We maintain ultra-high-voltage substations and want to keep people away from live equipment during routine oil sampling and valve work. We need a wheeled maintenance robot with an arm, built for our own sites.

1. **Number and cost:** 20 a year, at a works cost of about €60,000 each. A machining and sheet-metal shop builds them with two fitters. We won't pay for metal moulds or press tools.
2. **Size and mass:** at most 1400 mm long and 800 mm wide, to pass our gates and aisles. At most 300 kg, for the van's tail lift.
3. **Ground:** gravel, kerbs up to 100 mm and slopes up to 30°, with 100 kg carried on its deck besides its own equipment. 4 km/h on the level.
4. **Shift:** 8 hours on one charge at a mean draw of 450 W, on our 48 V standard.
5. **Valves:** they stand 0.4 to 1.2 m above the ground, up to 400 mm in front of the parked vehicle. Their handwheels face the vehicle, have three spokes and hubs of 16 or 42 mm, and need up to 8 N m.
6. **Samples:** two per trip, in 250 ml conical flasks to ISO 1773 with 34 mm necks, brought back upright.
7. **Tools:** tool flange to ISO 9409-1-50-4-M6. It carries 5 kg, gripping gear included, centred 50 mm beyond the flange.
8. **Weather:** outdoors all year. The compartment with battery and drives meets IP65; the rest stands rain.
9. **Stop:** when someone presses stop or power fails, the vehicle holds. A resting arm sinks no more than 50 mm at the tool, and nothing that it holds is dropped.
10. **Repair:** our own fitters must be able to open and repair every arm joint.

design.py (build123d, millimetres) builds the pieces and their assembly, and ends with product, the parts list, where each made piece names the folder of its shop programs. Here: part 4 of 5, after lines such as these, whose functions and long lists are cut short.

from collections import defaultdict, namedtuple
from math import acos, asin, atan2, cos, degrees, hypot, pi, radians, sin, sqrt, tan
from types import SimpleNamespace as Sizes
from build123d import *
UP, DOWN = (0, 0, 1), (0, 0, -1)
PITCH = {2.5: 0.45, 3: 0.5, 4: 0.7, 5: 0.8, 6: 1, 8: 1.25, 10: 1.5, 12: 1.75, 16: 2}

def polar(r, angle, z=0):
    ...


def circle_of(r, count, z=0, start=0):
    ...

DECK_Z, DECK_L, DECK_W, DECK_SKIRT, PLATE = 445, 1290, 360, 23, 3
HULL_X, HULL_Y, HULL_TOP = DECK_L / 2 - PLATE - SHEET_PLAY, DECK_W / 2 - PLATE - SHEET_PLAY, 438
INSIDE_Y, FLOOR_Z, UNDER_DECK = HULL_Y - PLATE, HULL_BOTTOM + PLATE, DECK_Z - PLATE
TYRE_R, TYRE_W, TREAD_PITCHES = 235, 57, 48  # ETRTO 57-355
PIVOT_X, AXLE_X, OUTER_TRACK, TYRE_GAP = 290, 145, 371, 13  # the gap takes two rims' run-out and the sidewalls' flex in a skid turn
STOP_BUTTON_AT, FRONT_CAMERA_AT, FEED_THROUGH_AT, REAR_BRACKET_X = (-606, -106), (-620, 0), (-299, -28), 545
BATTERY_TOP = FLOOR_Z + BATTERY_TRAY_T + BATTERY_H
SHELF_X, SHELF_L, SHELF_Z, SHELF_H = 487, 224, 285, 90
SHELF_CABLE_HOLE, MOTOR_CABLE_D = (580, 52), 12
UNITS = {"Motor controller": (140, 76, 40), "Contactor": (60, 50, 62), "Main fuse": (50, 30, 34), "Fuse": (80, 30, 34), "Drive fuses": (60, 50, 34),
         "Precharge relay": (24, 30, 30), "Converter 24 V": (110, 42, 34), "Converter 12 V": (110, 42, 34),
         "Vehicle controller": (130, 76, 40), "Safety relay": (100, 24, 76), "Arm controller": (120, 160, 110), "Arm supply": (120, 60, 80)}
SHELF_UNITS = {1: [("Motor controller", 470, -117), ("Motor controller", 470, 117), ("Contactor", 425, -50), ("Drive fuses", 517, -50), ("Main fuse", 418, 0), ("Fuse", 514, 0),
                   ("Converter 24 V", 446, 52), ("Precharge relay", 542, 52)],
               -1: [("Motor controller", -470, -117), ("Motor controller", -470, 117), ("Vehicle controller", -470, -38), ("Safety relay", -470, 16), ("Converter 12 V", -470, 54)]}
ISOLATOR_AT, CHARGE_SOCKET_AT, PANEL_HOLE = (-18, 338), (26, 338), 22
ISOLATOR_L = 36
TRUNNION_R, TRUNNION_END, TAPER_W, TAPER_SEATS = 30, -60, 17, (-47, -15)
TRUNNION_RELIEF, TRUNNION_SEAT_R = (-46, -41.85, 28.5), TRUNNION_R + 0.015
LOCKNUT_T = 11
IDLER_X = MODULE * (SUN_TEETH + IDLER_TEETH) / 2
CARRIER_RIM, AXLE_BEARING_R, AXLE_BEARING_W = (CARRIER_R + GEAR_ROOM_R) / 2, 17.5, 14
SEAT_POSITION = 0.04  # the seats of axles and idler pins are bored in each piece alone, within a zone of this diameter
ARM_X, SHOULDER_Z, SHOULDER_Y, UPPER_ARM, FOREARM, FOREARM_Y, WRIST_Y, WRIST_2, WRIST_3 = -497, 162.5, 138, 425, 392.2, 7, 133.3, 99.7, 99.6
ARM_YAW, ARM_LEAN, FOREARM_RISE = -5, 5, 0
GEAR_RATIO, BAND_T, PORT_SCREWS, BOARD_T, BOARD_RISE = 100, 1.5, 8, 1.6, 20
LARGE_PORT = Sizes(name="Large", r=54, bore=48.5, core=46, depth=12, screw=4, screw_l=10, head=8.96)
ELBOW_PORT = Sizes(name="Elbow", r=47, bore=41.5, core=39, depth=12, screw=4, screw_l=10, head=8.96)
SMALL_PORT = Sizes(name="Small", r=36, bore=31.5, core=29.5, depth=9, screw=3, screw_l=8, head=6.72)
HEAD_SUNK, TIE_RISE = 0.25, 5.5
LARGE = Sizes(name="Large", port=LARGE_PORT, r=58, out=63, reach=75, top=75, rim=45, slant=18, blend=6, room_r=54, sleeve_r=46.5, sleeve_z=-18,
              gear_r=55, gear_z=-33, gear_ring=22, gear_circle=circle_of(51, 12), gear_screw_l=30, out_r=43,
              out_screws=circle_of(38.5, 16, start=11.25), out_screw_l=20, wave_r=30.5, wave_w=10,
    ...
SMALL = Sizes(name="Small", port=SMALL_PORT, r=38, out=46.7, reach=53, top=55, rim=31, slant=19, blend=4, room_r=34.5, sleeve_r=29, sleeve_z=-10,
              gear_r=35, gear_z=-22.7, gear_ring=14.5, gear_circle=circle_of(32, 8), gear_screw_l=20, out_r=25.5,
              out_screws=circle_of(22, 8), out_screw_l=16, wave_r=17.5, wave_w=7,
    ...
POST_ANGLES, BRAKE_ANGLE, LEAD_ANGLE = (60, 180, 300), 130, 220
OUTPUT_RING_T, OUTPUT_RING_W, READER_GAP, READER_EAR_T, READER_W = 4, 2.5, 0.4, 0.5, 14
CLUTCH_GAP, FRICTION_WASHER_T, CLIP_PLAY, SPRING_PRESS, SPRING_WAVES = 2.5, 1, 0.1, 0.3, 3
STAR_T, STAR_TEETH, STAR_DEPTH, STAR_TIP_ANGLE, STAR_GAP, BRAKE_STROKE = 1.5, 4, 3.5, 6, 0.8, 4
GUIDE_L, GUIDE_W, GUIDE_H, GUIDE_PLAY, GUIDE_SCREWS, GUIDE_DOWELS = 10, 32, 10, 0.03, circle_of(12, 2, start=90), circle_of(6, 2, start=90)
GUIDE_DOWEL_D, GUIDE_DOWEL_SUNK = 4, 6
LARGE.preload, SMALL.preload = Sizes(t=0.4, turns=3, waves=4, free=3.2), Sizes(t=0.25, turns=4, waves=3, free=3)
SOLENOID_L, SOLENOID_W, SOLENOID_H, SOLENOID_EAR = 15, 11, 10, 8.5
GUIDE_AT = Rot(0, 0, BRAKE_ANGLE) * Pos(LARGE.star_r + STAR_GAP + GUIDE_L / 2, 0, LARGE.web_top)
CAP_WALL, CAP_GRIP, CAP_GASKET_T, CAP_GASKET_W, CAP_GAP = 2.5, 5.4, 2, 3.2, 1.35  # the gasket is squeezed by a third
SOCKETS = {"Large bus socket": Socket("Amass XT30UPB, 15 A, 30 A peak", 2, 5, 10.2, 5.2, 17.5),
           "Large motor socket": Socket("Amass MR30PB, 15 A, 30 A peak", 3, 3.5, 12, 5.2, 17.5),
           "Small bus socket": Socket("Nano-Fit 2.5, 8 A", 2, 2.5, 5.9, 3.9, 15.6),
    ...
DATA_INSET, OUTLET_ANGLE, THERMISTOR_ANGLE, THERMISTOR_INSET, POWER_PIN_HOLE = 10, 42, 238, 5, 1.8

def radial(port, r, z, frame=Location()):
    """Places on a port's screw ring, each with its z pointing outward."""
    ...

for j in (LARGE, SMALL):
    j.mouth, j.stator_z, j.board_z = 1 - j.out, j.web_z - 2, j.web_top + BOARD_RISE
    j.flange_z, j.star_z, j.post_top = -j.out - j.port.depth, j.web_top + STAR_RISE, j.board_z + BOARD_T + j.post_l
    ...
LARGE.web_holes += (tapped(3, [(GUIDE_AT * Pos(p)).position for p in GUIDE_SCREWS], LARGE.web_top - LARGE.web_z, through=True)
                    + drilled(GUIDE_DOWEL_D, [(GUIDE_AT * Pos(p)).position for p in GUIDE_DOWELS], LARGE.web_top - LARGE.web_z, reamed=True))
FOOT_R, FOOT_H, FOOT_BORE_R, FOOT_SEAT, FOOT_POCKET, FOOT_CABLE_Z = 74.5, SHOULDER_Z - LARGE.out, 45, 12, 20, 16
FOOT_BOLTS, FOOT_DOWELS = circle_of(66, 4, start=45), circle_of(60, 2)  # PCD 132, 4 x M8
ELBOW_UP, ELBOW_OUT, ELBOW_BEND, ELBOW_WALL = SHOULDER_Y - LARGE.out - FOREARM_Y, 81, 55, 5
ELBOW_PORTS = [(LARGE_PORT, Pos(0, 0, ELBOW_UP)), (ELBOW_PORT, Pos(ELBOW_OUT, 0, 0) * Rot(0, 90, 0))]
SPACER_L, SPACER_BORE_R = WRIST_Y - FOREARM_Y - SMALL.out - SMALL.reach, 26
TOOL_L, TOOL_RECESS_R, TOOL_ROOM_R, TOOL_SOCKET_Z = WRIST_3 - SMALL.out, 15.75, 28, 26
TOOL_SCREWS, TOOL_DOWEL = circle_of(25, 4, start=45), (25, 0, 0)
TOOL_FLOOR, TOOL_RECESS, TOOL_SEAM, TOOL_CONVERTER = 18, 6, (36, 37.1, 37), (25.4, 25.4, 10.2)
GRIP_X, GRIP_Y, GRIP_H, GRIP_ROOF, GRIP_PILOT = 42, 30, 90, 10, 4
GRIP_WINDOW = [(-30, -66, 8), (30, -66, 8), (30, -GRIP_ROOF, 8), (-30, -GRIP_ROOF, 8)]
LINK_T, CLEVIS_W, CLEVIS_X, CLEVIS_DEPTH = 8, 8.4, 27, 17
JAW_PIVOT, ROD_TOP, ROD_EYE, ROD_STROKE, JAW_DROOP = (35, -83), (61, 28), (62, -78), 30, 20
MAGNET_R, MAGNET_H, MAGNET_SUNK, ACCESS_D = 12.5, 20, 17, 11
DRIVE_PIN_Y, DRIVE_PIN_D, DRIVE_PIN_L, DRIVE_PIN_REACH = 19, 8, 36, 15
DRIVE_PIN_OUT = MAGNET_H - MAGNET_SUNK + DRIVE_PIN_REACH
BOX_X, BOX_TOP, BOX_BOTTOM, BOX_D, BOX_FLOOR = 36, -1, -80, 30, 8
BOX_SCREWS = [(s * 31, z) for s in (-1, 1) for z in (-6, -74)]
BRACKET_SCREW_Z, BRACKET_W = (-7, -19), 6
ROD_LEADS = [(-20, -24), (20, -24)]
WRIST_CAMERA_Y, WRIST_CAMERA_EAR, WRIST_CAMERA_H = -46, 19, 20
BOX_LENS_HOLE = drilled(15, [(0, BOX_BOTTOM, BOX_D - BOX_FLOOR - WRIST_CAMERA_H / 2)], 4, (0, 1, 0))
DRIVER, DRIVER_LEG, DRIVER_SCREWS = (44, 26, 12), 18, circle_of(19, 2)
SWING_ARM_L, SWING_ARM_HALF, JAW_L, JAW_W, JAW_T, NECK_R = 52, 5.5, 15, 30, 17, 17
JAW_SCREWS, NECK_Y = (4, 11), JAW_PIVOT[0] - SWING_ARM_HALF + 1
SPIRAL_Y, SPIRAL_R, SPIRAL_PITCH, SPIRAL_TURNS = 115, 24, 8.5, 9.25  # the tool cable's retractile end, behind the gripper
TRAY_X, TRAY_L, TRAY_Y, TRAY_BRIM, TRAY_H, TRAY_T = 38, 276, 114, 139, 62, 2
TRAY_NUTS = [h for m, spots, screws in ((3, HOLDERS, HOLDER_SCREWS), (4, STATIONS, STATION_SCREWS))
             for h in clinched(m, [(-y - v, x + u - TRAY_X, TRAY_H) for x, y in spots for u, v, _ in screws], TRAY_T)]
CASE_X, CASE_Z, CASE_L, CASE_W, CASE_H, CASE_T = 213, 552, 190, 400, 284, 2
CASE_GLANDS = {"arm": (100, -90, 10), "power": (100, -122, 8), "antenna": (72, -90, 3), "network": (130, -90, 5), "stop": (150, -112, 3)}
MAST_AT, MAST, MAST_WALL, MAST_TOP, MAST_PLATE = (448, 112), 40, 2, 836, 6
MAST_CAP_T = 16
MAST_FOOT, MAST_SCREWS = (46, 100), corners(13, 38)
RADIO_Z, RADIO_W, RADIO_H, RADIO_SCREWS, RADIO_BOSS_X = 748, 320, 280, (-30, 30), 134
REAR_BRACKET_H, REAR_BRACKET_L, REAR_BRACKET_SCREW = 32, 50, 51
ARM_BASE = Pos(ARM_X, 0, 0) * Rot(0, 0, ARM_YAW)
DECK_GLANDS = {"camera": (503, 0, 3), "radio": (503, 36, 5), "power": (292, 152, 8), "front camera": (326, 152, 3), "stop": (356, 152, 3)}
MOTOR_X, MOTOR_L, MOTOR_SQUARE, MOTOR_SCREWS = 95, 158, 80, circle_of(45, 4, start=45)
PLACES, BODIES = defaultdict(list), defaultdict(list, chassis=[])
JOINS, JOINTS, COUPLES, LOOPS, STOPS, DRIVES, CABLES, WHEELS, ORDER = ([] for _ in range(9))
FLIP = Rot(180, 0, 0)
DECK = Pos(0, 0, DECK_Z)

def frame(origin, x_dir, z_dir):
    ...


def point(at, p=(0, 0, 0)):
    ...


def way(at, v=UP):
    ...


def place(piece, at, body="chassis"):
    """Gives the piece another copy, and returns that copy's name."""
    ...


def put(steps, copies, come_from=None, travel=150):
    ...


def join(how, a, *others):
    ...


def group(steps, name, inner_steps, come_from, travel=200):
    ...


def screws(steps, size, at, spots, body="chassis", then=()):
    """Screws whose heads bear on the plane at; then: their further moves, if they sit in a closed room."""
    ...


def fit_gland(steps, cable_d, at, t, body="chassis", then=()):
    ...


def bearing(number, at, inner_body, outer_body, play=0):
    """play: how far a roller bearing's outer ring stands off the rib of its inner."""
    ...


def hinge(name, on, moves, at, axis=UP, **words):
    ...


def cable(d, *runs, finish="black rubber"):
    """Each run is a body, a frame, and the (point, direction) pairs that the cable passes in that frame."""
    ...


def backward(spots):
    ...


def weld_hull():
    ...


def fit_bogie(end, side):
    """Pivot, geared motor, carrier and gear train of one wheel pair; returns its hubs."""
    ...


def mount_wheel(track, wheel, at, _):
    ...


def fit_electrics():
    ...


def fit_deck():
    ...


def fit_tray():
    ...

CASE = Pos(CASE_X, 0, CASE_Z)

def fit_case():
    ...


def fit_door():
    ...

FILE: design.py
def fit_radio():
    steps, foot = [], DECK * Pos(MAST_AT)
    top, face = Pos(*MAST_AT, MAST_TOP), frame((MAST_AT[0] + MAST / 2, MAST_AT[1], RADIO_Z), (0, 1, 0), (1, 0, 0))
    mast = put(steps, place("Mast", foot * Pos(0, 0, MAST_PLATE)))
    join("weld", mast, put(steps, place("Mast foot", foot), DOWN, 30), put(steps, place("Mast cap", top * Pos(0, 0, -MAST_CAP_T)), UP, 30))  # TIG
    join("glue", *put(steps, [place("Antenna base", top), place("Antenna", top)], UP, 40))
    join("glue", *put(steps, [place("Radio", face), place("Radome", face)], way(face), 40))  # screwed on a gasket by its maker
    screws(steps, "Button screw M6x12", face * Pos(0, 0, -MAST_WALL) * FLIP, [(0, y) for y in RADIO_SCREWS], then=[[-MAST, 0, 0]])
    group(ORDER, "radio", steps, UP, 460)
    screws(ORDER, "Button screw M6x16", foot * Pos(0, 0, MAST_PLATE), MAST_SCREWS)
    steps, at = [], DECK * Pos(REAR_BRACKET_X, 0)
    put(steps, place("Rear bracket", at * Rot(0, 0, 90)))
    put(steps, place("Drive camera", at * Pos(0, 0, REAR_BRACKET_H) * Rot(0, 0, 180)), UP, 30)
    screws(steps, "Cap screw M5x10", at * Pos(0, 0, REAR_BRACKET_H - TRAY_T) * FLIP, [(0, 0)])
    group(ORDER, "rear camera", steps, UP, 60)
    screws(ORDER, "Cap screw M5x10", at * Pos(0, 0, TRAY_T), circle_of(REAR_BRACKET_SCREW, 2, start=90))


def board_sockets(j):
    """Piece and place of each socket on a drive board, by its reference; all stand on top, under the cap."""
    outlet = {"J9": ("Small bus socket", polar(j.plug_r, OUTLET_ANGLE)[:2])} if j is LARGE else {}
    return {"J1": (f"{j.name} bus socket", (0, j.plug_r)), "J2": (f"{j.name} bus socket", (0, -j.plug_r)),
            "J3": (f"{j.name} motor socket", polar(j.plug_r, LEAD_ANGLE)[:2]), "J4": ("Brake socket", polar(j.plug_r, BRAKE_ANGLE)[:2]),
            "J5": ("Data socket", (0, j.plug_r - DATA_INSET)), "J6": ("Data socket", (0, DATA_INSET - j.plug_r)), "J7": ("Reader socket", (j.board_flat - 4.5, -9)),
            "J8": ("Thermistor socket", polar(j.board_r - THERMISTOR_INSET, THERMISTOR_ANGLE)[:2]), **outlet}

def build_joint(name, j, at, body, out_at, out_body):
    """One joint module. Its housing lies at at, on body; its output flange at out_at, on out_body."""
    steps, size, rotor_body, pin_body = [], j.name, f"{name} rotor", f"{name} brake"
    up, down, m = way(at), way(at, DOWN), j.port.screw
    shell = put(steps, place(f"{size} housing", at, body))
    rear = put(steps, bearing(j.bearing, at * Pos(0, 0, j.web_z), rotor_body, body), down, 100)
    stator = join("glue", put(steps, place(f"{size} stator", at * Pos(0, 0, j.stator_z - j.stator_l), body), down, 100), shell)
    rotor_steps = []
    shaft = put(rotor_steps, place(f"{size} rotor shaft", at, rotor_body))
    rotor = join("glue", put(rotor_steps, place(f"{size} rotor", at * Pos(0, 0, j.rotor_z), rotor_body), up, 70), shaft)
    ORDER.append({"group": rotor_body, "steps": rotor_steps})
    put(steps, "@" + rotor_body, down, 120)
    wave, hat_ring, spline = put(steps, [place(f"{size} wave generator", at * Pos(0, 0, 1 - j.out), rotor_body), place(f"{size} flexspline", at, body),
                                    place(f"{size} circular spline", out_at, out_body)], down, 60)
    join("glue", put(steps, place(f"{size} output encoder ring", out_at * Pos(0, 0, j.track_z), out_body), down, 30), spline)
    put(steps, place(f"{size} encoder reader", at, body), down, 30)
    for under, spots in ((0, j.gear_screws[1:-1]), (READER_EAR_T, j.reader_screws)):
        screws(steps, f"Cap screw M{m}x{j.gear_screw_l}", at * Pos(0, 0, j.gear_z - j.gear_ring - under) * FLIP, spots, body)
    seal = put(steps, place(f"{size} joint seal", at * Pos(0, 0, 0.3 - j.out), body), down, 30)
    front = put(steps, bearing(j.bearing, at * Pos(0, 0, -j.out - j.bearing_w), rotor_body, out_body), down, 30)
    flange_steps = []
    flange = put(flange_steps, place(f"{size} output flange", out_at, out_body))
    join("glue", put(flange_steps, place(f"{size} cable tube", out_at * Pos(0, 0, j.tube_z), out_body), up, 40), flange)
    put(flange_steps, place(f"{size} preload washer", out_at * Pos(0, 0, j.preload_z - SPRING_PRESS), out_body), up, 140)
    ORDER.append({"group": f"{name} output", "steps": flange_steps})
    put(steps, f"@{name} output", down, 140)
    screws(steps, f"Cap screw M{m}x{j.out_screw_l}", out_at * Pos(0, 0, j.flange_z) * FLIP, j.out_screws, out_body)
    collar = put(steps, place(f"{size} clutch collar", at, rotor_body), up, 80)
    star = put(steps, place(f"{size} brake star", at * Pos(0, 0, j.star_z) * Rot(0, 0, BRAKE_ANGLE), f"{name} star"), up, 80)
    washer = put(steps, place(f"{size} friction washer", at * Pos(0, 0, j.star_z + STAR_T), rotor_body), up, 80)
    put(steps, place(f"{size} wave spring", at * Pos(0, 0, j.clip_z - CLUTCH_GAP - SPRING_PRESS), rotor_body), up, 80)
    join("snap", put(steps, place(f"{size} circlip", at * Pos(0, 0, j.clip_z), rotor_body), up, 80), shaft)
    brake = [place(f"{j.brake} solenoid", at * j.solenoid, body), place(f"{j.brake} pin", at * j.solenoid, pin_body)]
    if j is LARGE:  # the guide goes in on the pin, and so lines the solenoid up before this is screwed down
        brake_steps, seat = [], at * GUIDE_AT
        guide = put(brake_steps, place("Brake guide", seat, body))
        join("press", guide, *put(brake_steps, [place("Dowel 4x16", seat * Pos(x, y, -GUIDE_DOWEL_SUNK), body) for x, y, _ in GUIDE_DOWELS], down, 30))
        put(brake_steps, brake, way(seat, (1, 0, 0)), 30)
        ORDER.append({"group": f"{name} catch", "steps": brake_steps})
        put(steps, f"@{name} catch", up, 80)
        screws(steps, "Cap screw M3x16", seat * Pos(0, 0, GUIDE_H), GUIDE_SCREWS, body)
    else:
        put(steps, brake, up, 80)
    screws(steps, "Button screw M3x6", at * j.solenoid * Pos(0, 0, 2), circle_of(SOLENOID_EAR, 2, start=90), body)
    join("glue", put(steps, place(f"{size} motor encoder ring", at * Pos(0, 0, j.ring_z), rotor_body), up, 80), shaft)
    put(steps, [place(f"Spacer M3x{BOARD_RISE}", at * Pos(x, y, j.web_top), body) for x, y, _ in j.posts], up, 80)
    # The elbow's board has the wrists' fused outlet in place of a second large bus socket.
    board_steps, card, left_off = [], at * Pos(0, 0, j.board_z), "J1" if name == "elbow" else "J9"
    drive_board = put(board_steps, place(f"{size} drive board", card, body))
    join("solder", drive_board, *put(board_steps, [place(piece, card * Pos(*spot, BOARD_T), body) for ref, (piece, spot) in board_sockets(j).items() if ref != left_off], up, 30))
    join("glue", put(board_steps, place(f"{size} tube bush", card * Pos(0, 0, BOARD_T), body), up, 30), drive_board)
    ORDER.append({"group": f"{name} board", "steps": board_steps})
    put(steps, f"@{name} board", up, 80)
    put(steps, [place(f"Spacer M3x{j.post_l}", card * Pos(x, y, BOARD_T), body) for x, y, _ in j.posts], up, 60)
    join("glue", put(steps, place(f"{size} cap gasket", at * j.rim_plane.location, body), up, 70), shell)
    put(steps, place(f"{size} cap", at, body), up, 70)
    screws(steps, "Sealing screw M3x10", at * Pos(0, 0, j.post_top + CAP_GRIP), j.posts, body)
    join("press", shaft, rear[0], front[0], wave, collar)
    join("press", shell, rear[1], seal)

    housing_moves = name in ("base", "shoulder")
    on, moves = (out_body, body) if housing_moves else (body, out_body)
    hinge(name, on, moves, at * Pos(0, 0, -j.out), range=[-360 - ARM_POSE[name], 360 - ARM_POSE[name]])
    hinge(rotor_body, body, rotor_body, at)
    hinge(f"{name} slip clutch", rotor_body, f"{name} star", at * Pos(0, 0, j.star_z + STAR_T / 2), holds_by=[washer, star])
    COUPLES.append({"follows": rotor_body, "drive": name, "ratio": (GEAR_RATIO + 1) * (-1 if housing_moves else 1), "between": [wave, hat_ring if housing_moves else spline], "unit": True})
    # The reducers set the ratings: their limits for average load and for starting and stopping
    rated, peak = (108, 150) if j is LARGE else (11, 28)
    DRIVES.append({"joint": name, "by": [stator, rotor], "rated": rated, "peak": peak, "speed": 180, "brake": True})
    JOINTS.append({"name": pin_body, "type": "slide", "on": body, "moves": pin_body, "at": point(at * j.solenoid, (0, 0, SOLENOID_H / 2)),
                   "axis": way(at * j.solenoid, (-1, 0, 0)), "range": [0, BRAKE_STROKE]})
    # The coil only pulls the pin back; the solenoid's own spring drives it out between the star's teeth
    DRIVES.append({"joint": pin_body, "by": brake, "rated": 2, "peak": 5, "speed": 200, "brake": False})
    lay_joint_leads(j, at, body)
    return steps


def arch_way(a, b, rise):
    """Up from a, across at the height rise, and down to b."""
    a, b = Vector(a), Vector(b)
    along = Vector(b.X - a.X, b.Y - a.Y)
    bend, along = min(rise - max(a.Z, b.Z), along.length / 2), along.normalized()
    over = [Vector(a.X, a.Y, rise) + along * bend, Vector(b.X, b.Y, rise) - along * bend]
    up, down = ([(tuple(p), v)] + ([((p.X, p.Y, rise - bend), v)] if rise - bend > p.Z + 1 else []) for p, v in ((a, UP), (b, DOWN)))
    return up + [(tuple(p), tuple(along)) for p in over[:1 + ((over[1] - over[0]).length > 1)]] + down[::-1]


def into_plug(j, start, ref, wire=0):
    """Up from start and over into a plug on the drive board; wire -1 and 1 go to its two poles."""
    piece, (x, y) = board_sockets(j)[ref]
    top = j.board_z + BOARD_T + SOCKETS[piece].height
    return arch_way((*start[:2], top), (x + wire * SOCKETS[piece].pitch / 2, y, top), top + 3 * j.wire_d + 0.5)


def lay_joint_leads(j, at, body):
    """The stator's three-core ribbon, its thermistor's and the brake's pairs and the reader's flat lead come up round the board's edge."""
    gap_r, (x, y) = j.board_r + j.wire_d / 2 + 0.3, board_sockets(j)["J7"][1]
    motor = [(polar(j.lead_r, LEAD_ANGLE, z), UP) for z in (j.stator_z, j.web_top)] + [(polar(gap_r, LEAD_ANGLE, j.board_z), UP)]
    cable(j.wire_d, (body, at, motor + into_plug(j, polar(j.board_r, LEAD_ANGLE), "J3")), finish="red plastic")
    beside = LEAD_ANGLE + degrees(j.lead_hole / 3 / j.lead_r)
    sensor = [(polar(j.lead_r, beside, z), UP) for z in (j.stator_z, j.web_top)] + [(polar(gap_r, THERMISTOR_ANGLE, j.board_z), UP)]
    cable(1, (body, at, sensor + into_plug(j, polar(gap_r, THERMISTOR_ANGLE), "J8")), finish="grey plastic")
    coil = [(point(j.solenoid, (0, 0, SOLENOID_H)), UP), (polar(gap_r, BRAKE_ANGLE, j.board_z), UP)]
    cable(1.2, (body, at, coil + into_plug(j, polar(gap_r, BRAKE_ANGLE), "J4")), finish="blue plastic")
    reader = [((j.reader_way[0], 0, z), UP) for z in (j.gear_z - j.gear_ring, j.sleeve_z + 4)] + [((j.riser_x - 1, y, z), UP) for z in (j.web_top, j.board_z)]
    cable(0.3, (body, at, reader + [((x + 2.2, y, j.board_z + BOARD_T + 1), (-1, 0, 0))]), finish="white plastic")


def close_port(port, at, body):
    """The radial screws and the band over them; at lies on the port's face, z outward."""
    for screw in radial(port, port.r - BAND_T - HEAD_SUNK, -port.depth / 2, at):
        screws(ORDER, f"Countersunk screw M{port.screw}x{port.screw_l}", screw, [(0, 0)], body)
    band = place(f"{port.name} band", at * Pos(0, 0, -port.depth), body)
    ORDER.append({"put": [band], "in_place": "wound"})  # a closed ring that is stretched over the joint
    return band


def bore_way(j, wire, power="J1"):
    """From the output flange, through the cable tube and over into the first sockets; wire -1 and 1 carry power, 0 is the data pair."""
    spot = (wire * (j.wire_d / 2 + 0.5), 1 if wire else -1.5)
    return [((*spot, j.hub_z), UP), *into_plug(j, spot, power if wire else "J5", wire)]


def port_way(j, wire):
    """From the second sockets, over the board's flat and down into the side port."""
    y, bend = -2.3 * wire, 3 * j.wire_d + 0.5
    return [*backward(into_plug(j, (j.riser_x, y), "J2" if wire else "J6", wire)), ((j.riser_x, y, bend), DOWN), ((j.riser_x + bend, y, 0), (1, 0, 0))]


# The arm's frames, joint by joint
UPPER_WAY, FORE_WAY = Vector(-sin(radians(ARM_LEAN)), 0, cos(radians(ARM_LEAN))), Vector(cos(radians(FOREARM_RISE)), 0, sin(radians(FOREARM_RISE)))
ARM_POSE = {"base": ARM_YAW, "shoulder": -90 - ARM_LEAN, "elbow": -90 - ARM_LEAN + FOREARM_RISE, "wrist 1": -90, "wrist 2": -90, "wrist 3": 0}
FOOT = DECK * ARM_BASE
SHOULDER_AT = Vector(0, SHOULDER_Y, SHOULDER_Z)
ELBOW_AT = SHOULDER_AT + UPPER_WAY * UPPER_ARM
WRIST_AT = ELBOW_AT + Vector(0, FOREARM_Y - SHOULDER_Y) + FORE_WAY * FOREARM
J1 = FOOT * frame((0, 0, SHOULDER_Z), (0, 1, 0), UP)
J2 = FOOT * frame(SHOULDER_AT, UPPER_WAY, (0, 1, 0))
J3 = FOOT * frame(ELBOW_AT, -UPPER_WAY, (0, 1, 0))
ELBOW = FOOT * frame(ELBOW_AT + Vector(0, FOREARM_Y - SHOULDER_Y), FORE_WAY, (0, 1, 0))
J4 = FOOT * frame(WRIST_AT, -FORE_WAY, (0, -1, 0))
J5 = FOOT * frame(WRIST_AT + Vector(0, WRIST_Y - FOREARM_Y), (0, -1, 0), (-1, 0, 0))
J6 = FOOT * frame(WRIST_AT + Vector(WRIST_2, WRIST_Y - FOREARM_Y), (-1, 0, 0), UP)
TOOL = J6 * Pos(0, 0, -WRIST_3) * Rot(0, 0, 180)
TIES = [(ELBOW_PORT, ELBOW_OUT - ELBOW_PORT.depth / 2), (SMALL_PORT, FOREARM - SMALL.reach + SMALL_PORT.depth / 2)]
AT_FLASK = {"base": -12.8, "shoulder": 23.2, "elbow": -2.3, "wrist 1": 20.9, "wrist 2": 0, "wrist 3": 35}


def fit_arm():
    def seat(j, port_at):
        return port_at * Pos(0, 0, j.out)

    def close(port, at, body, holder):
        join("press", close_port(port, at, body), holder)

    foot = put(ORDER, place("Arm foot", FOOT), UP, 60)
    screws(ORDER, "Cap screw M8x25", FOOT * Pos(0, 0, FOOT_SEAT), FOOT_BOLTS)
    inlet = FOOT * Pos(0, -FOOT_R, FOOT_CABLE_Z) * Rot(90, 0, 0)
    join("press", put(ORDER, place("Grommet", inlet), way(inlet), 20), foot)

    port = FOOT * Pos(0, 0, FOOT_H)
    group(ORDER, "base joint", build_joint("base", LARGE, J1, "turret", seat(LARGE, port), "chassis"), way(port), 60)
    close(LARGE_PORT, port, "chassis", foot)
    port = J1 * LARGE.port_frame
    group(ORDER, "shoulder joint", build_joint("shoulder", LARGE, J2, "upper arm", seat(LARGE, port), "turret"), way(port), 60)
    close(LARGE_PORT, port, "turret", "Large housing-1")
    port = J2 * LARGE.port_frame
    put(ORDER, place("Upper tube", port, "upper arm"), way(port), 60)
    close(LARGE_PORT, port, "upper arm", "Large housing-2")
    elbow_in, elbow_out = (ELBOW * at for _, at in ELBOW_PORTS)
    group(ORDER, "elbow joint", build_joint("elbow", LARGE, J3, "upper arm", seat(LARGE, elbow_in), "forearm"), way(port), 60)
    close(LARGE_PORT, J3 * LARGE.port_frame, "upper arm", "Large housing-3")
    elbow = put(ORDER, place("Elbow", ELBOW, "forearm"), way(ELBOW, DOWN), 60)
    close(LARGE_PORT, elbow_in, "forearm", elbow)
    put(ORDER, place("Forearm tube", elbow_out, "forearm"), way(elbow_out), 60)
    close(ELBOW_PORT, elbow_out, "forearm", elbow)
    spacer = J5 * SMALL.port_frame
    port = spacer * Pos(0, 0, SPACER_L)
    group(ORDER, "wrist 1 joint", build_joint("wrist 1", SMALL, J4, "forearm", seat(SMALL, port), "first wrist"), way(elbow_out), 60)
    close(SMALL_PORT, J4 * SMALL.port_frame, "forearm", "Small housing-1")
    close(SMALL_PORT, port, "first wrist", put(ORDER, place("Wrist spacer", spacer, "first wrist"), way(port, DOWN), 60))
    port = J6 * SMALL.port_frame
    group(ORDER, "wrist 2 joint", build_joint("wrist 2", SMALL, J5, "first wrist", seat(SMALL, port), "second wrist"), way(spacer, DOWN), 60)
    close(SMALL_PORT, spacer, "first wrist", "Small housing-2")
    tool_port = TOOL * Pos(0, 0, TOOL_L)
    group(ORDER, "wrist 3 joint", build_joint("wrist 3", SMALL, J6, "second wrist", seat(SMALL, tool_port), "hand"), way(port, DOWN), 60)
    close(SMALL_PORT, port, "second wrist", "Small housing-3")
    steps, socket = [], TOOL * Pos(0, 37.5, TOOL_SOCKET_Z) * Rot(-90, 0, 0)
    flange = put(steps, place("Tool flange", TOOL, "hand"))
    put(steps, place("Tool socket", socket, "hand"), way(socket), 30)
    join("glue", put(steps, place("Tool converter", TOOL * Pos(0, 0, TOOL_FLOOR), "hand"), UP, 50), flange)
    group(ORDER, "tool flange", steps, DOWN, 60)
    close(SMALL_PORT, tool_port, "hand", flange)
    for port, x in TIES:
        tie = place(f"{port.name} cable tie", ELBOW * frame((x, 0, 0), (0, 1, 0), (1, 0, 0)), "forearm")
        ORDER.append({"put": [join("tie", tie, f"{port.name} band-1")], "in_place": "tied"})


def fit_gripper():
    steps, near, far = [], way(TOOL, (0, -1, 0)), way(TOOL, (0, 1, 0))
    base = put(steps, place("Gripper base", TOOL, "hand"))
    put(steps, place("Electromagnet", TOOL * Pos(0, 0, MAGNET_SUNK - GRIP_H - MAGNET_H), "hand"), DOWN, 40)
    screws(steps, "Cap screw M4x16", TOOL * Pos(0, 0, GRIP_WINDOW[0][1]), [(0, 0)], "hand")
    join("press", base, *put(steps, [place("Dowel 8x36", TOOL * Pos(0, s * DRIVE_PIN_Y, -GRIP_H - DRIVE_PIN_OUT), "hand") for s in (-1, 1)], DOWN, 40))
    join("press", base, put(steps, place("Dowel 6x12", TOOL * Pos(*TOOL_DOWEL[:2], -6), "hand"), UP, 30))
    for name, at in (("right", TOOL), ("left", TOOL * Rot(0, 0, 180))):
        jaw, case, ram = f"{name} jaw", f"{name} actuator", f"{name} push rod"
        flat = at * Rot(90, 0, 0)
        arm = flat * Pos(JAW_PIVOT) * Rot(0, 0, -JAW_DROOP)
        hung = at * Pos(ROD_TOP[0], 0, ROD_TOP[1]) * Rot(0, degrees(atan2(ROD_TOP[0] - ROD_EYE[0], ROD_TOP[1] - ROD_EYE[1])), 0)
        outward = way(at, (1, 0, 0))
        bracket = put(steps, place("Rod bracket", flat * Pos(0, 0, -LINK_T / 2), "hand"), outward, 30)
        screws(steps, "Button screw M3x12", at * frame((GRIP_X + BRACKET_W, 0, 0), (0, 1, 0), (1, 0, 0)), [(0, z) for z in BRACKET_SCREW_Z], "hand")
        jaw_steps = []
        lever = put(jaw_steps, place("Swing arm", arm * Pos(0, 0, -LINK_T / 2), jaw))
        grip = arm * frame((SWING_ARM_L, -SWING_ARM_HALF, 0), (0, 0, -1), (-1, 0, 0))
        finger = put(jaw_steps, place("Jaw", grip, jaw), way(arm, (0, -1, 0)), 30)
        join("glue", put(jaw_steps, place("Jaw pad", grip * Pos(0, NECK_Y) * Rot(0, 0, -90), jaw), way(arm, (0, -1, 0)), 30), finger)
        screws(jaw_steps, "Cap screw M3x16", arm * Pos(0, SWING_ARM_HALF) * Rot(-90, 0, 0), [(SWING_ARM_L - x, 0) for x in JAW_SCREWS], jaw)
        ORDER.append({"group": jaw, "steps": jaw_steps})
        put(steps, "@" + jaw, DOWN, 60)
        join("press", put(steps, place("Dowel 6x60", flat * Pos(*JAW_PIVOT, -GRIP_Y), "hand"), near, 70), base)
        actuator = put(steps, [place("Push rod case", hung, case), place("Push rod", hung, ram)], way(at, (1, 0, 0.1)), 60)
        join("press", put(steps, place("Dowel 4x16", flat * Pos(*ROD_TOP, -8), "hand"), near, 50), bracket)
        join("press", put(steps, place("Dowel 4x16", flat * Pos(*ROD_EYE, -8), jaw), near, 50), lever)
        hinge(jaw, "hand", jaw, arm, DOWN, range=[0, 73.5])
        hinge(case, "hand", case, flat * Pos(ROD_TOP), DOWN, range=[-0.5, 6.3])
        JOINTS.append({"name": ram, "type": "slide", "on": case, "moves": ram, "at": point(hung, (0, 0, -70)), "axis": way(hung, DOWN), "range": [0, ROD_STROKE]})
        LOOPS.append({"between": [ram, jaw], "at": point(flat, (*ROD_EYE, 0)), "axis": way(flat)})
        DRIVES.append({"joint": ram, "by": actuator, "rated": 40, "peak": 80, "speed": 12, "brake": True})  # the lead screw locks itself
    group(ORDER, "gripper", steps, DOWN, 60)
    put(ORDER, [place("Cap screw M6x20", TOOL * Pos(x, y, -GRIP_ROOF) * FLIP, "hand") for x, y, _ in TOOL_SCREWS], DOWN, 120)
    join("press", base, *put(ORDER, [place("Blanking plug", TOOL * Pos(x, y, -GRIP_H) * FLIP, "hand") for x, y, _ in TOOL_SCREWS], DOWN, 30))
    # Box, cover and magnet are bedded in flange sealant
    steps, box = [], TOOL * Pos(0, -GRIP_Y) * Rot(90, 0, 0)
    camera = box * Pos(0, WRIST_CAMERA_Y, BOX_D - BOX_FLOOR) * Rot(0, 180, 0)
    shell, lens = put(steps, place("Camera box", box, "hand")), BOX_LENS_HOLE[0]
    join("glue", put(steps, place("Lens window", box * Location(Plane(lens.at + lens.along * lens.depth, z_dir=lens.along)), "hand"), far, 50), shell)
    put(steps, place("Wrist camera", camera, "hand"), far, 50)
    screws(steps, "Button screw M3x6", camera * Pos(0, 0, 2), circle_of(WRIST_CAMERA_EAR, 2), "hand")
    group(ORDER, "wrist camera", steps, near, 40)
    screws(ORDER, "Cap screw M3x35", box * Pos(0, 0, BOX_D), BOX_SCREWS, "hand")
    back = TOOL * Rot(0, 0, 180) * Pos(0, -GRIP_Y) * Rot(90, 0, 0)
    steps = []
    cover = put(steps, place("Gripper cover", back, "hand"))
    fit_gland(steps, 8, back * Pos(0, WRIST_CAMERA_Y, CASE_T), CASE_T, "hand")
    join("press", cover, *put(steps, [place("Small grommet", back * Pos(*p, CASE_T), "hand") for p in ROD_LEADS], far, 30))
    put(steps, place("Gripper driver", back * Pos(0, WRIST_CAMERA_Y) * FLIP, "hand"), near, 40)
    screws(steps, "Sealing screw M3x10", back * Pos(0, WRIST_CAMERA_Y, CASE_T), DRIVER_SCREWS, "hand")
    group(ORDER, "gripper cover", steps, far, 40)
    screws(ORDER, "Button screw M3x8", back * Pos(0, 0, CASE_T), BOX_SCREWS, "hand")


def lay_arm_cables():
    """Two PTFE power wires, 1.5 mm2 to the elbow and 0.5 mm2 beyond, and a twisted data pair, from board to board."""
    east, west, north, south = (1, 0, 0), (-1, 0, 0), (0, 1, 0), (0, -1, 0)
    for wire, finish in ((-1, "red plastic"), (0, "yellow plastic"), (1, "black plastic")):
        large_bore, small_bore = (bore_way(j, wire) for j in (LARGE, SMALL))
        large_port, small_port = (port_way(j, wire) for j in (LARGE, SMALL))
        aside = 2.3 * wire
        inlet = [((aside, -FOOT_BORE_R, FOOT_CABLE_Z), north), ((aside, 0, FOOT_CABLE_Z + FOOT_BORE_R), UP)]
        for runs in ([("chassis", FOOT, inlet), ("turret", J1, large_bore)],
                     [("turret", J1, large_port), ("upper arm", J2, large_bore[1:])],
                     [("upper arm", J2, large_port), ("upper arm", J3, backward(large_port))]):
            cable(LARGE.wire_d, *runs, finish=finish)
        for runs in ([("upper arm", J3, backward(bore_way(LARGE, wire, "J9"))), ("forearm", ELBOW, [((0, aside, 45), DOWN), ((45, aside, 0), east)]), ("forearm", J4, backward(small_port))],
                     [("forearm", J4, backward(small_bore)), ("first wrist", J5, backward(small_port))],
                     [("first wrist", J5, backward(small_bore[1:])), ("second wrist", J6, backward(small_port))]):
            cable(SMALL.wire_d, *runs, finish=finish)
        if wire:
            cable(SMALL.wire_d, ("second wrist", J6, backward(small_bore[1:])), ("hand", TOOL, [((aside, 0, TOOL_FLOOR + TOOL_CONVERTER[2]), DOWN)]), finish=finish)
    cable(3, ("hand", TOOL, [((0, TOOL_CONVERTER[1] / 2, TOOL_SOCKET_Z), north), ((0, 28.5, TOOL_SOCKET_Z), north)]))
    # The arm's cable leaves the foot sideways, runs under the tray, and lies in one spare turn under the case.
    cable(10, ("chassis", FOOT, [((0, -FOOT_BORE_R, FOOT_CABLE_Z), south), ((0, -FOOT_R - 10, FOOT_CABLE_Z), south)]),
          ("chassis", DECK, [((-432, -146, 6), east), ((-325, -110, 6), (1, 0.7, 0)), ((-215, -58, 6), east), ((-125, -58, 13), east), ((100, -58, 13), east),
                             ((226, -68, 34), (1, -0.5, 0)), ((330, -130, 16), east), ((402, -55, 12), north), ((326, 20, 12), west), ((256, -45, 26), (0, -1, 0.25)),
                             ((286, -84, 48), (1, -0.4, 0.3))]),
          ("chassis", CASE, [((*CASE_GLANDS["arm"][:2], -26), UP), ((*CASE_GLANDS["arm"][:2], 125), UP), ((100, -31, 184), north), ((100, 28, 120), DOWN)]))
    # The tool cable hangs from two ties on the forearm. Two loose turns on the deck pay out 850 mm, of which a whole turn of the base winds 490.
    # Its last stretch is a retractile PUR spiral. Drawn out to 70%, it reaches 1470 mm from the last tie; the three wrists, all at the ends of their ranges, need 1170.
    spiral = [((x, SPIRAL_Y + y, WRIST_CAMERA_Y + SPIRAL_PITCH * k / 4), (y, -x, -SPIRAL_PITCH / (2 * pi)))
              for k in range(int(4 * SPIRAL_TURNS), -1, -1) for x, y, _ in [polar(SPIRAL_R, 90 * k)]]
    wrapped = [((-364, -62, 16), (0, -1, 0.1)), ((-310, -122, 19), (1, -0.4, 0)), ((-224, -132, 10), east), ((-158, -84, 18), (0, 1, 0.2))]
    cable(14, ("chassis", DECK, wrapped), finish="black plastic")  # spiral wrap, where the coil rubs on the deck
    cable(8, ("chassis", DECK, [((-321, -28, 7), west), *wrapped,
                                ((-230, -18, 26), (-1, 0.3, 0.1)), ((-325, -60, 30), (0, -1, 0)), ((-255, -112, 18), east), ((-200, -70, 24), (0, 1, 0.3)), ((-270, -30, 42), (-1, 0.1, 0.1)),
                                ((-400, -50, 60), (-1, -0.3, 0.2)), ((-500, -72, 86), (-1, 0, 0.3)), ((-570, 0, 140), (0, 1, 0.7))]),
          ("upper arm", FOOT, [((-50, 62, 250), (0.4, 0.2, 1)), ((4, 80, 370), (0.5, 0, 1)), ((52, 80, 480), (0.1, -0.1, 1)), ((14, 68, 521), (-1, -0.25, 0.1)), ((-10, 39, 525), (0, -1, 0.1))]),
          ("forearm", ELBOW, [((TIES[0][1], ELBOW_PORT.r + TIE_RISE, 0), east), ((200, 68, 0), east), ((TIES[1][1], SMALL_PORT.r + TIE_RISE, 0), (1, 0.15, 0))]),
          ("hand", TOOL, [((-104, -55, 25), (0.25, 1, -0.9)), ((-84, 52, -74), (0.1, 1, 0)), ((-74, 108, 0), (0.2, 0.5, 1)), ((-40, 136, 34), (1, 0.25, 0.1)), *spiral,
                          ((0, 62, WRIST_CAMERA_Y), south), ((0, GRIP_Y - DRIVER_LEG, WRIST_CAMERA_Y), south)]))
    driver_y, driver_top = GRIP_Y - DRIVER_LEG - DRIVER[2], WRIST_CAMERA_Y + DRIVER[1] / 2
    cable(2, ("hand", TOOL, [((10, 0, MAGNET_SUNK - GRIP_H), UP), ((10, driver_y + 1.2, driver_top - DRIVER[1]), UP)]))
    cable(4, ("hand", TOOL, [((0, driver_y, WRIST_CAMERA_Y), south), ((0, -32, WRIST_CAMERA_Y), south)]))
    for name, s in (("right", 1), ("left", -1)):
        cable(2.5, (f"{name} actuator", TOOL, [((s * 69, 8, 4), north)]),
              ("hand", TOOL, [((s * 45, 56, -12), (-s, 0, -0.5)), ((s * 20, 38, -24), south), ((s * 20, 15, -24), south), ((s * 20, 6, driver_top), DOWN)]))


def arch(d, a, b, rise, finish="black rubber"):
    """A lead that goes up from one socket and down into another."""
    cable(d, ("chassis", Location(), arch_way(a, b, rise)), finish=finish)

def lay_vehicle_cables():
    east, west, here = (1, 0, 0), (-1, 0, 0), Location()
    red, yellow = "red plastic", "yellow plastic"

    def socket(name, along, across=0, among=SHELF_UNITS[1] + SHELF_UNITS[-1]):
        x, y = next((x, y) for unit, x, y in among if unit == name)
        return (x + along, y + across, SHELF_Z + PLATE + UNITS[name][2] + 8)

    plus, minus = (160, -40, BATTERY_TOP + 16), (160, 40, BATTERY_TOP + 16)
    studs, under = HULL_X - PLATE - ISOLATOR_L, UNDER_DECK - 30
    # Only the charging socket is tapped ahead of the isolator.
    arch(10, plus, socket("Main fuse", -13), 370, red)
    cable(10, ("chassis", here, [(socket("Main fuse", 13), UP), ((470, -12, 368), (1, -0.2, 0)), ((studs, ISOLATOR_AT[0] + 10, ISOLATOR_AT[1]), east)]), finish=red)
    cable(10, ("chassis", here, [((studs, ISOLATOR_AT[0] - 10, ISOLATOR_AT[1]), west), ((460, -50, 408), west), (socket("Contactor", -18), DOWN)]), finish=red)
    cable(6, ("chassis", here, [((studs, ISOLATOR_AT[0] - 10, ISOLATOR_AT[1] + 9), west), ((562, -10, 354), (-1, 0.6, 0)), (socket("Fuse", 28), DOWN)]), finish=red)
    for aside, over, end, finish in ((-4, (450, 14, 380), socket("Main fuse", 0), red), (4, (230, 47, 380), (174, 47, minus[2]), "black rubber")):
        cable(5, ("chassis", here, [((HULL_X - 24, CHARGE_SOCKET_AT[0] + aside, CHARGE_SOCKET_AT[1]), west), ((520, CHARGE_SOCKET_AT[0] + aside, 380), west), (over, west), (end, DOWN)]), finish=finish)
    arch(10, socket("Contactor", 18), socket("Drive fuses", -12), 389, red)
    arch(2.5, socket("Fuse", 18), socket("Precharge relay", -3, -4), 344, red)
    arch(2.5, socket("Precharge relay", 3, -4), socket("Drive fuses", 21), 378, red)
    for k, (end, drive) in enumerate(((1, 0), (1, 1), (-1, 0), (-1, 1))):
        def controller(along):
            return socket("Motor controller", end * along, among=SHELF_UNITS[end][drive:])

        x, y, motor_end = SHELF_CABLE_HOLE[0], (2 * drive - 1) * SHELF_CABLE_HOLE[1], PIVOT_X + MOTOR_X + MOTOR_L
        arch(5, socket("Drive fuses", 7 + 5 * end, 8 * drive - 4), controller(-55), 372 if end > 0 else 376, red)
        arch(5, (166 - 6 * k, *minus[1:]), controller(-42), 366)
        cable(MOTOR_CABLE_D, ("chassis", here, [((end * motor_end, y, TYRE_R), (end, 0, 0)), *arch_way((end * x, y, TYRE_R + x - motor_end), controller(55), 376)]), finish="orange plastic")
        arch(3, socket("Vehicle controller", 20 + 10 * k), controller(20), 372 + 3 * k, "purple plastic")
        arch(3, socket("Safety relay", -34 + 6 * k, 8 * drive - 4), controller(0), 382, yellow)
    arch(5, (174, 33, minus[2]), socket("Fuse", -28), 358)
    arch(4, socket("Fuse", 6), socket("Converter 24 V", 30), 350)
    arch(4, socket("Converter 24 V", -40), socket("Converter 12 V", 40), 352)
    arch(3, socket("Converter 12 V", 20), socket("Safety relay", 28, 4), 386)
    arch(3, socket("Safety relay", 10, -4), socket("Vehicle controller", 0), 386)
    arch(3, socket("Safety relay", 42, -4), socket("Contactor", 0), 382, yellow)
    arch(3, socket("Safety relay", 42, 4), socket("Precharge relay", 0, 4), 382, yellow)
    cable(4, ("chassis", here, [((*STOP_BUTTON_AT, DECK_Z - 34), DOWN), ((-586, -96, 394), (1, 0.3, 0)), ((-400, -60, 394), east), ((-366, -24, 394), (0, 1, 0)),
                                ((-400, 12, 394), west), ((-492, 16, 392), west), (socket("Safety relay", -42), DOWN)]), finish=yellow)
    for start, y in ((socket("Vehicle controller", -20), -70), (socket("Converter 12 V", 0), 80)):
        cable(4, ("chassis", here, [(start, UP), ((start[0] + 26, start[1], 358), east), ((-90, y, 358), east), ((-63, y, 385), UP), ((-90, y, under), west), ((-131, y, under), west)]),
              finish="grey plastic")
    x, y = FEED_THROUGH_AT
    cable(4, ("chassis", here, [((x, y, DECK_Z - 24), DOWN), ((x + 20, y, 401), east), ((-251, y, 401), east)]))
    cable(3, ("chassis", here, [(socket("Safety relay", 2), UP), ((-452, 16, 388), east), ((-330, 8, 340), east), ((-180, 8, 340), east), ((-162, -10, 346), (0, -1, 0)),
                                ((-180, y, 352), west), ((x + 24, y, 352), west), ((x - 6, y, 382), UP), ((x - 6, y, DECK_Z - 24), UP)]), finish=yellow)
    # The network cable shares the feed-through, and runs in spiral wrap beside the arm's cable to the case.
    wrapped = [((x + 40, y, 8), east), ((-180, y, 8), east), ((-125, y, 13), east), ((100, y, 13), east), ((190, -40, 30), (1, -0.2, 0.25))]
    cable(14, ("chassis", DECK, wrapped), finish="black plastic")
    cable(5, ("chassis", DECK, [((x + 22, y, 8), east), *wrapped, ((226, -46, 40), (1, -0.15, 0.2)), ((310, -68, 42), (1, -0.5, 0.05))]),
          ("chassis", CASE, [((*CASE_GLANDS["network"][:2], -23), UP), ((*CASE_GLANDS["network"][:2], 120), UP), ((124, -31, 170), (0, 1, 0)), ((118, 28, 120), DOWN)]))
    cable(5, ("chassis", here, [((x + 2, y + 6, DECK_Z - 24), DOWN), ((x + 22, y + 6, 401), east), ((-251, y + 6, 401), east)]))

    def through_deck(gland):
        x, y, _ = DECK_GLANDS[gland]
        return [((x, y, DECK_Z + 26), DOWN), ((x, y, DECK_Z - 12), DOWN)]

    def from_case(gland):
        """Out of the case's floor and across between its feet."""
        (x, y, _), (deck_x, deck_y, _) = CASE_GLANDS[gland], DECK_GLANDS[gland]
        return [((x, y, 120), DOWN), ((x, y, -26), DOWN), ((x, y + 27, -53), (0, 1, 0)), ((deck_x - CASE_X, deck_y - 27, -54), (0, 1, 0))]

    for gland, d, start in (("camera", 3, ((REAR_BRACKET_X - 11, 0, DECK_Z + REAR_BRACKET_H + 20), west)), ("radio", 5, ((490, 60, RADIO_Z - RADIO_H / 2 + 3), DOWN))):
        x, y, _ = DECK_GLANDS[gland]
        cable(d, ("chassis", here, [start, *through_deck(gland), ((x - 21, y, under), west), ((-131, y, under), west)]))
    cable(8, ("chassis", CASE, [((100, 163, 90), UP), ((100, 163, 150), UP), ((100, 110, 205), (0, -1, 0)), ((100, -60, 205), (0, -1, 0)), *from_case("power")]),
          ("chassis", here, [*through_deck("power"), ((256, 146, 396), (-1, -0.2, 0)), ((170, 132, 394), west), ((130, 92, 394), (0, -1, 0)), ((170, 52, 394), east),
                             ((455, 6, 390), (1, -0.15, 0)), (socket("Fuse", -13), DOWN)]))
    # The front camera's lead runs over the deck, behind the arm's foot and under the tray.
    x, y, _ = DECK_GLANDS["front camera"]
    cable(3, ("chassis", DECK, [((FRONT_CAMERA_AT[0] + 11, 0, 20), east), ((-580, 30, 8), (0.4, 1, -0.3)), ((ARM_X, 84, 2), east), ((-330, 60, 2), east), ((-180, 105, 2), east),
                                ((-125, 55, 7), (0.6, -1, 0)), ((-60, 15, 7), east), ((130, 40, 7), (1, 0.2, 0)), ((226, 60, 36), (1, 0.3, 0.2)), ((x - 14, y - 20, 48), (0.6, 1, 0))]),
          ("chassis", here, [*through_deck("front camera"), ((306, 130, under), (-0.7, -0.7, 0)), ((240, 105, under), west), ((-131, 105, under), west)]), finish="#c9c4b8 plastic")
    cable(3, ("chassis", CASE, [((142, 28, 120), UP), ((146, -42, 176), (0, -1, 0)), *from_case("stop")]),
          ("chassis", here, [*through_deck("stop"), ((320, 120, 378), (-0.8, -0.6, 0)), ((100, 16, 378), west), ((-380, 16, 378), west), ((-432, 16, 390), west), (socket("Safety relay", 20), DOWN)]),
          finish=yellow)
    arch(5, point(CASE, (70, 163, 90)), point(CASE, (70, 28, 120)), CASE_Z + 150, "red plastic")
    cable(2, ("chassis", CASE, [((130, -173, 190), (0, 1, 0)), ((130, 28, 120), DOWN)]))
    # The rod antenna's leads: one along the case's rear edge to the radio, one over the case to the arm controller
    cable(5, ("chassis", here, [((MAST_AT[0] - 5, MAST_AT[1] - 7, MAST_TOP + 10), (-0.7, -1, 0)), ((412, 40, MAST_TOP + 6), (0, -1, -0.05)), ((428, -40, MAST_TOP + 3), (0.4, -1, -0.2)),
                                ((444, -66, 800), DOWN), ((462, -8, 768), (0.3, 1, 0)), ((MAST_AT[0] + MAST / 2 + 18, 10, 768), east)]))
    cable(3, ("chassis", here, [((MAST_AT[0] - 11, MAST_AT[1], MAST_TOP + 10), (-1, -0.5, 0)), ((380, 20, 840), (-1, -0.4, 0)), ((230, -2, 844), west), ((198, -14, 808), DOWN), ((198, -30, 580), DOWN),
                                  ((226, -52, 496), (1, -0.5, 0))]), ("chassis", CASE, [((*CASE_GLANDS["antenna"][:2], -23), UP), ((*CASE_GLANDS["antenna"][:2], 120), UP), ((60, -30, 160), (0, 1, 0)), ((50, 28, 120), DOWN)]), finish="#d8c3a0 plastic")


def put_together():
    weld_hull()
    hubs = [hub for side in (-1, 1) for end in (-1, 1) for hub in fit_bogie(end, side)]
    fit_electrics()
    fit_deck()
    for hub in sorted(hubs, key=lambda hub: hub[0]):
        mount_wheel(*hub)
    fit_arm()
    fit_gripper()
    fit_tray()
    fit_case()
    fit_door()
    fit_radio()
    lay_arm_cables()
    lay_vehicle_cables()


def threads(holes):
    return [{"male": False, "d": h.thread, "pitch": PITCH[h.thread], "from": list(h.at), "to": list(h.at + h.along * h.thread_depth)} for h in holes]


def thread(male, d, pitch, z0, z1):
    return [{"male": male, "d": d, "pitch": pitch, "from": [0, 0, z0], "to": [0, 0, z1]}]


def seat_tolerances(face_z, seat_z):
    """Of a carrier or its cover, from the joint face and the two axles' seats."""
    return {"datums": [[0, CARRIER_RIM, face_z], [-AXLE_X, 0, seat_z], [AXLE_X, 0, seat_z]],
            "features": [{"at": [x, 0, seat_z], "position": SEAT_POSITION} for x in (-AXLE_X, -IDLER_X, IDLER_X, AXLE_X)]}


def copies(piece, shape):
    return [at * shape for at in PLACES[piece]]


WHITE, BLACK, CASE_GREY, JOINT_GREY, CAP_BLUE = "#e6e6df paint", "#1c1c1e paint", "#55565a paint", "#8f8d8a paint", "#a9ccd4 paint"
S235, ALLOY, STAINLESS, GEAR_STEEL = "mild steel S235", "aluminium 6061-T6", "stainless steel 304", "case-hardening steel 16MnCr5"
MADE = [
    (S235, WHITE, ["Belly", "Hull side", "Pivot doubler", "Battery tray", "Wall rib", "Deck", "Mast doubler", "Arm doubler", "Deck rib"]),
    (S235, "zinc steel", ["Battery bar", "Strut", "Stop post"]),
    (ALLOY, CASE_GREY, ["Door sleeve"]),
    (S235, BLACK, ["Bumper", "Bumper post"]),
    ("aluminium 5052-H32", BLACK, ["Case foot"]),
    (S235, "nickel", ["Small valve tool", "Large valve tool"]),
    ("aluminium 5052-H32", CASE_GREY, ["Case shell", "Case near side", "Case far side", "Door frame", "Door", "Hatch"]),
    ("steel C45", "zinc steel", ["Pivot housing", "Hub"]),
    ("steel C45", "steel", ["Locknut"]),
    ("steel C45", "nickel", ["Trunnion"]),
    ("spring steel", "steel", ["Large brake star", "Small brake star"]),
    ("alloy steel 42CrMo4", "nickel", ["Short axle", "Long axle"]),
    ("alloy steel 42CrMo4", "zinc steel", ["Hub washer"]),
    ("alloy steel 42CrMo4", "steel", ["Large rotor shaft", "Small rotor shaft", "Brake guide"]),
    (GEAR_STEEL, "steel", ["Sun shaft", "Idler", "Axle gear"]),
    (STAINLESS, "stainless steel", ["Tray", "Mast", "Mast foot", "Mast cap", "Rear bracket", "Name plate", "Large cable tube", "Small cable tube"]),
    (ALLOY, WHITE, ["Carrier", "Carrier cover"]),
    (ALLOY, "aluminium", ["Deck handle", "Arm foot", "Upper tube", "Forearm tube", "Tool flange", "Large output flange", "Small output flange",
                          "Gripper base", "Camera box", "Gripper cover", "Rod bracket", "Swing arm", "Jaw", "Flask holder", "Tool station", "Large tool station", "Peg"]),
    (ALLOY, JOINT_GREY, ["Wrist spacer"]),
    ("aluminium 5052-H32", "aluminium", ["Front shelf", "Rear shelf"]),
    ("aluminium 5052-H32", WHITE, ["Tray plate"]),
    ("aluminium A356", JOINT_GREY, ["Large housing", "Small housing", "Elbow"]),
    ("PA12", CAP_BLUE, ["Large cap", "Small cap"]),
    ("PA12", "black plastic", ["Grille"]),
    ("rubber EPDM", "black rubber", ["Door gasket"]),
    ("foam", "black rubber", ["Large cap gasket", "Small cap gasket"]),  # closed-cell EPDM, adhesive on one side
    ("phosphor bronze", "bronze", ["Large clutch collar", "Small clutch collar", "Large friction washer", "Small friction washer"]),
    ("FR4", "green plastic", ["Large drive board", "Small drive board"]),
]
PIECES = {name: {"folder": name.lower().replace(" ", "_"), "material": material, "finish": finish} for material, finish, names in MADE for name in names}
PIECES["Trunnion"]["threads"] = thread(True, 2 * TRUNNION_R, 2, TRUNNION_END, TRUNNION_RELIEF[0])
PIECES["Locknut"]["threads"] = thread(False, 2 * TRUNNION_R, 2, 0, LOCKNUT_T)


def buy(piece, what, finish="steel", material=None, grams=None, **words):
    PIECES[piece] = {"bought": what, "finish": finish, **({"material": material} if material else {}), **({"grams": grams} if grams else {}), **words}
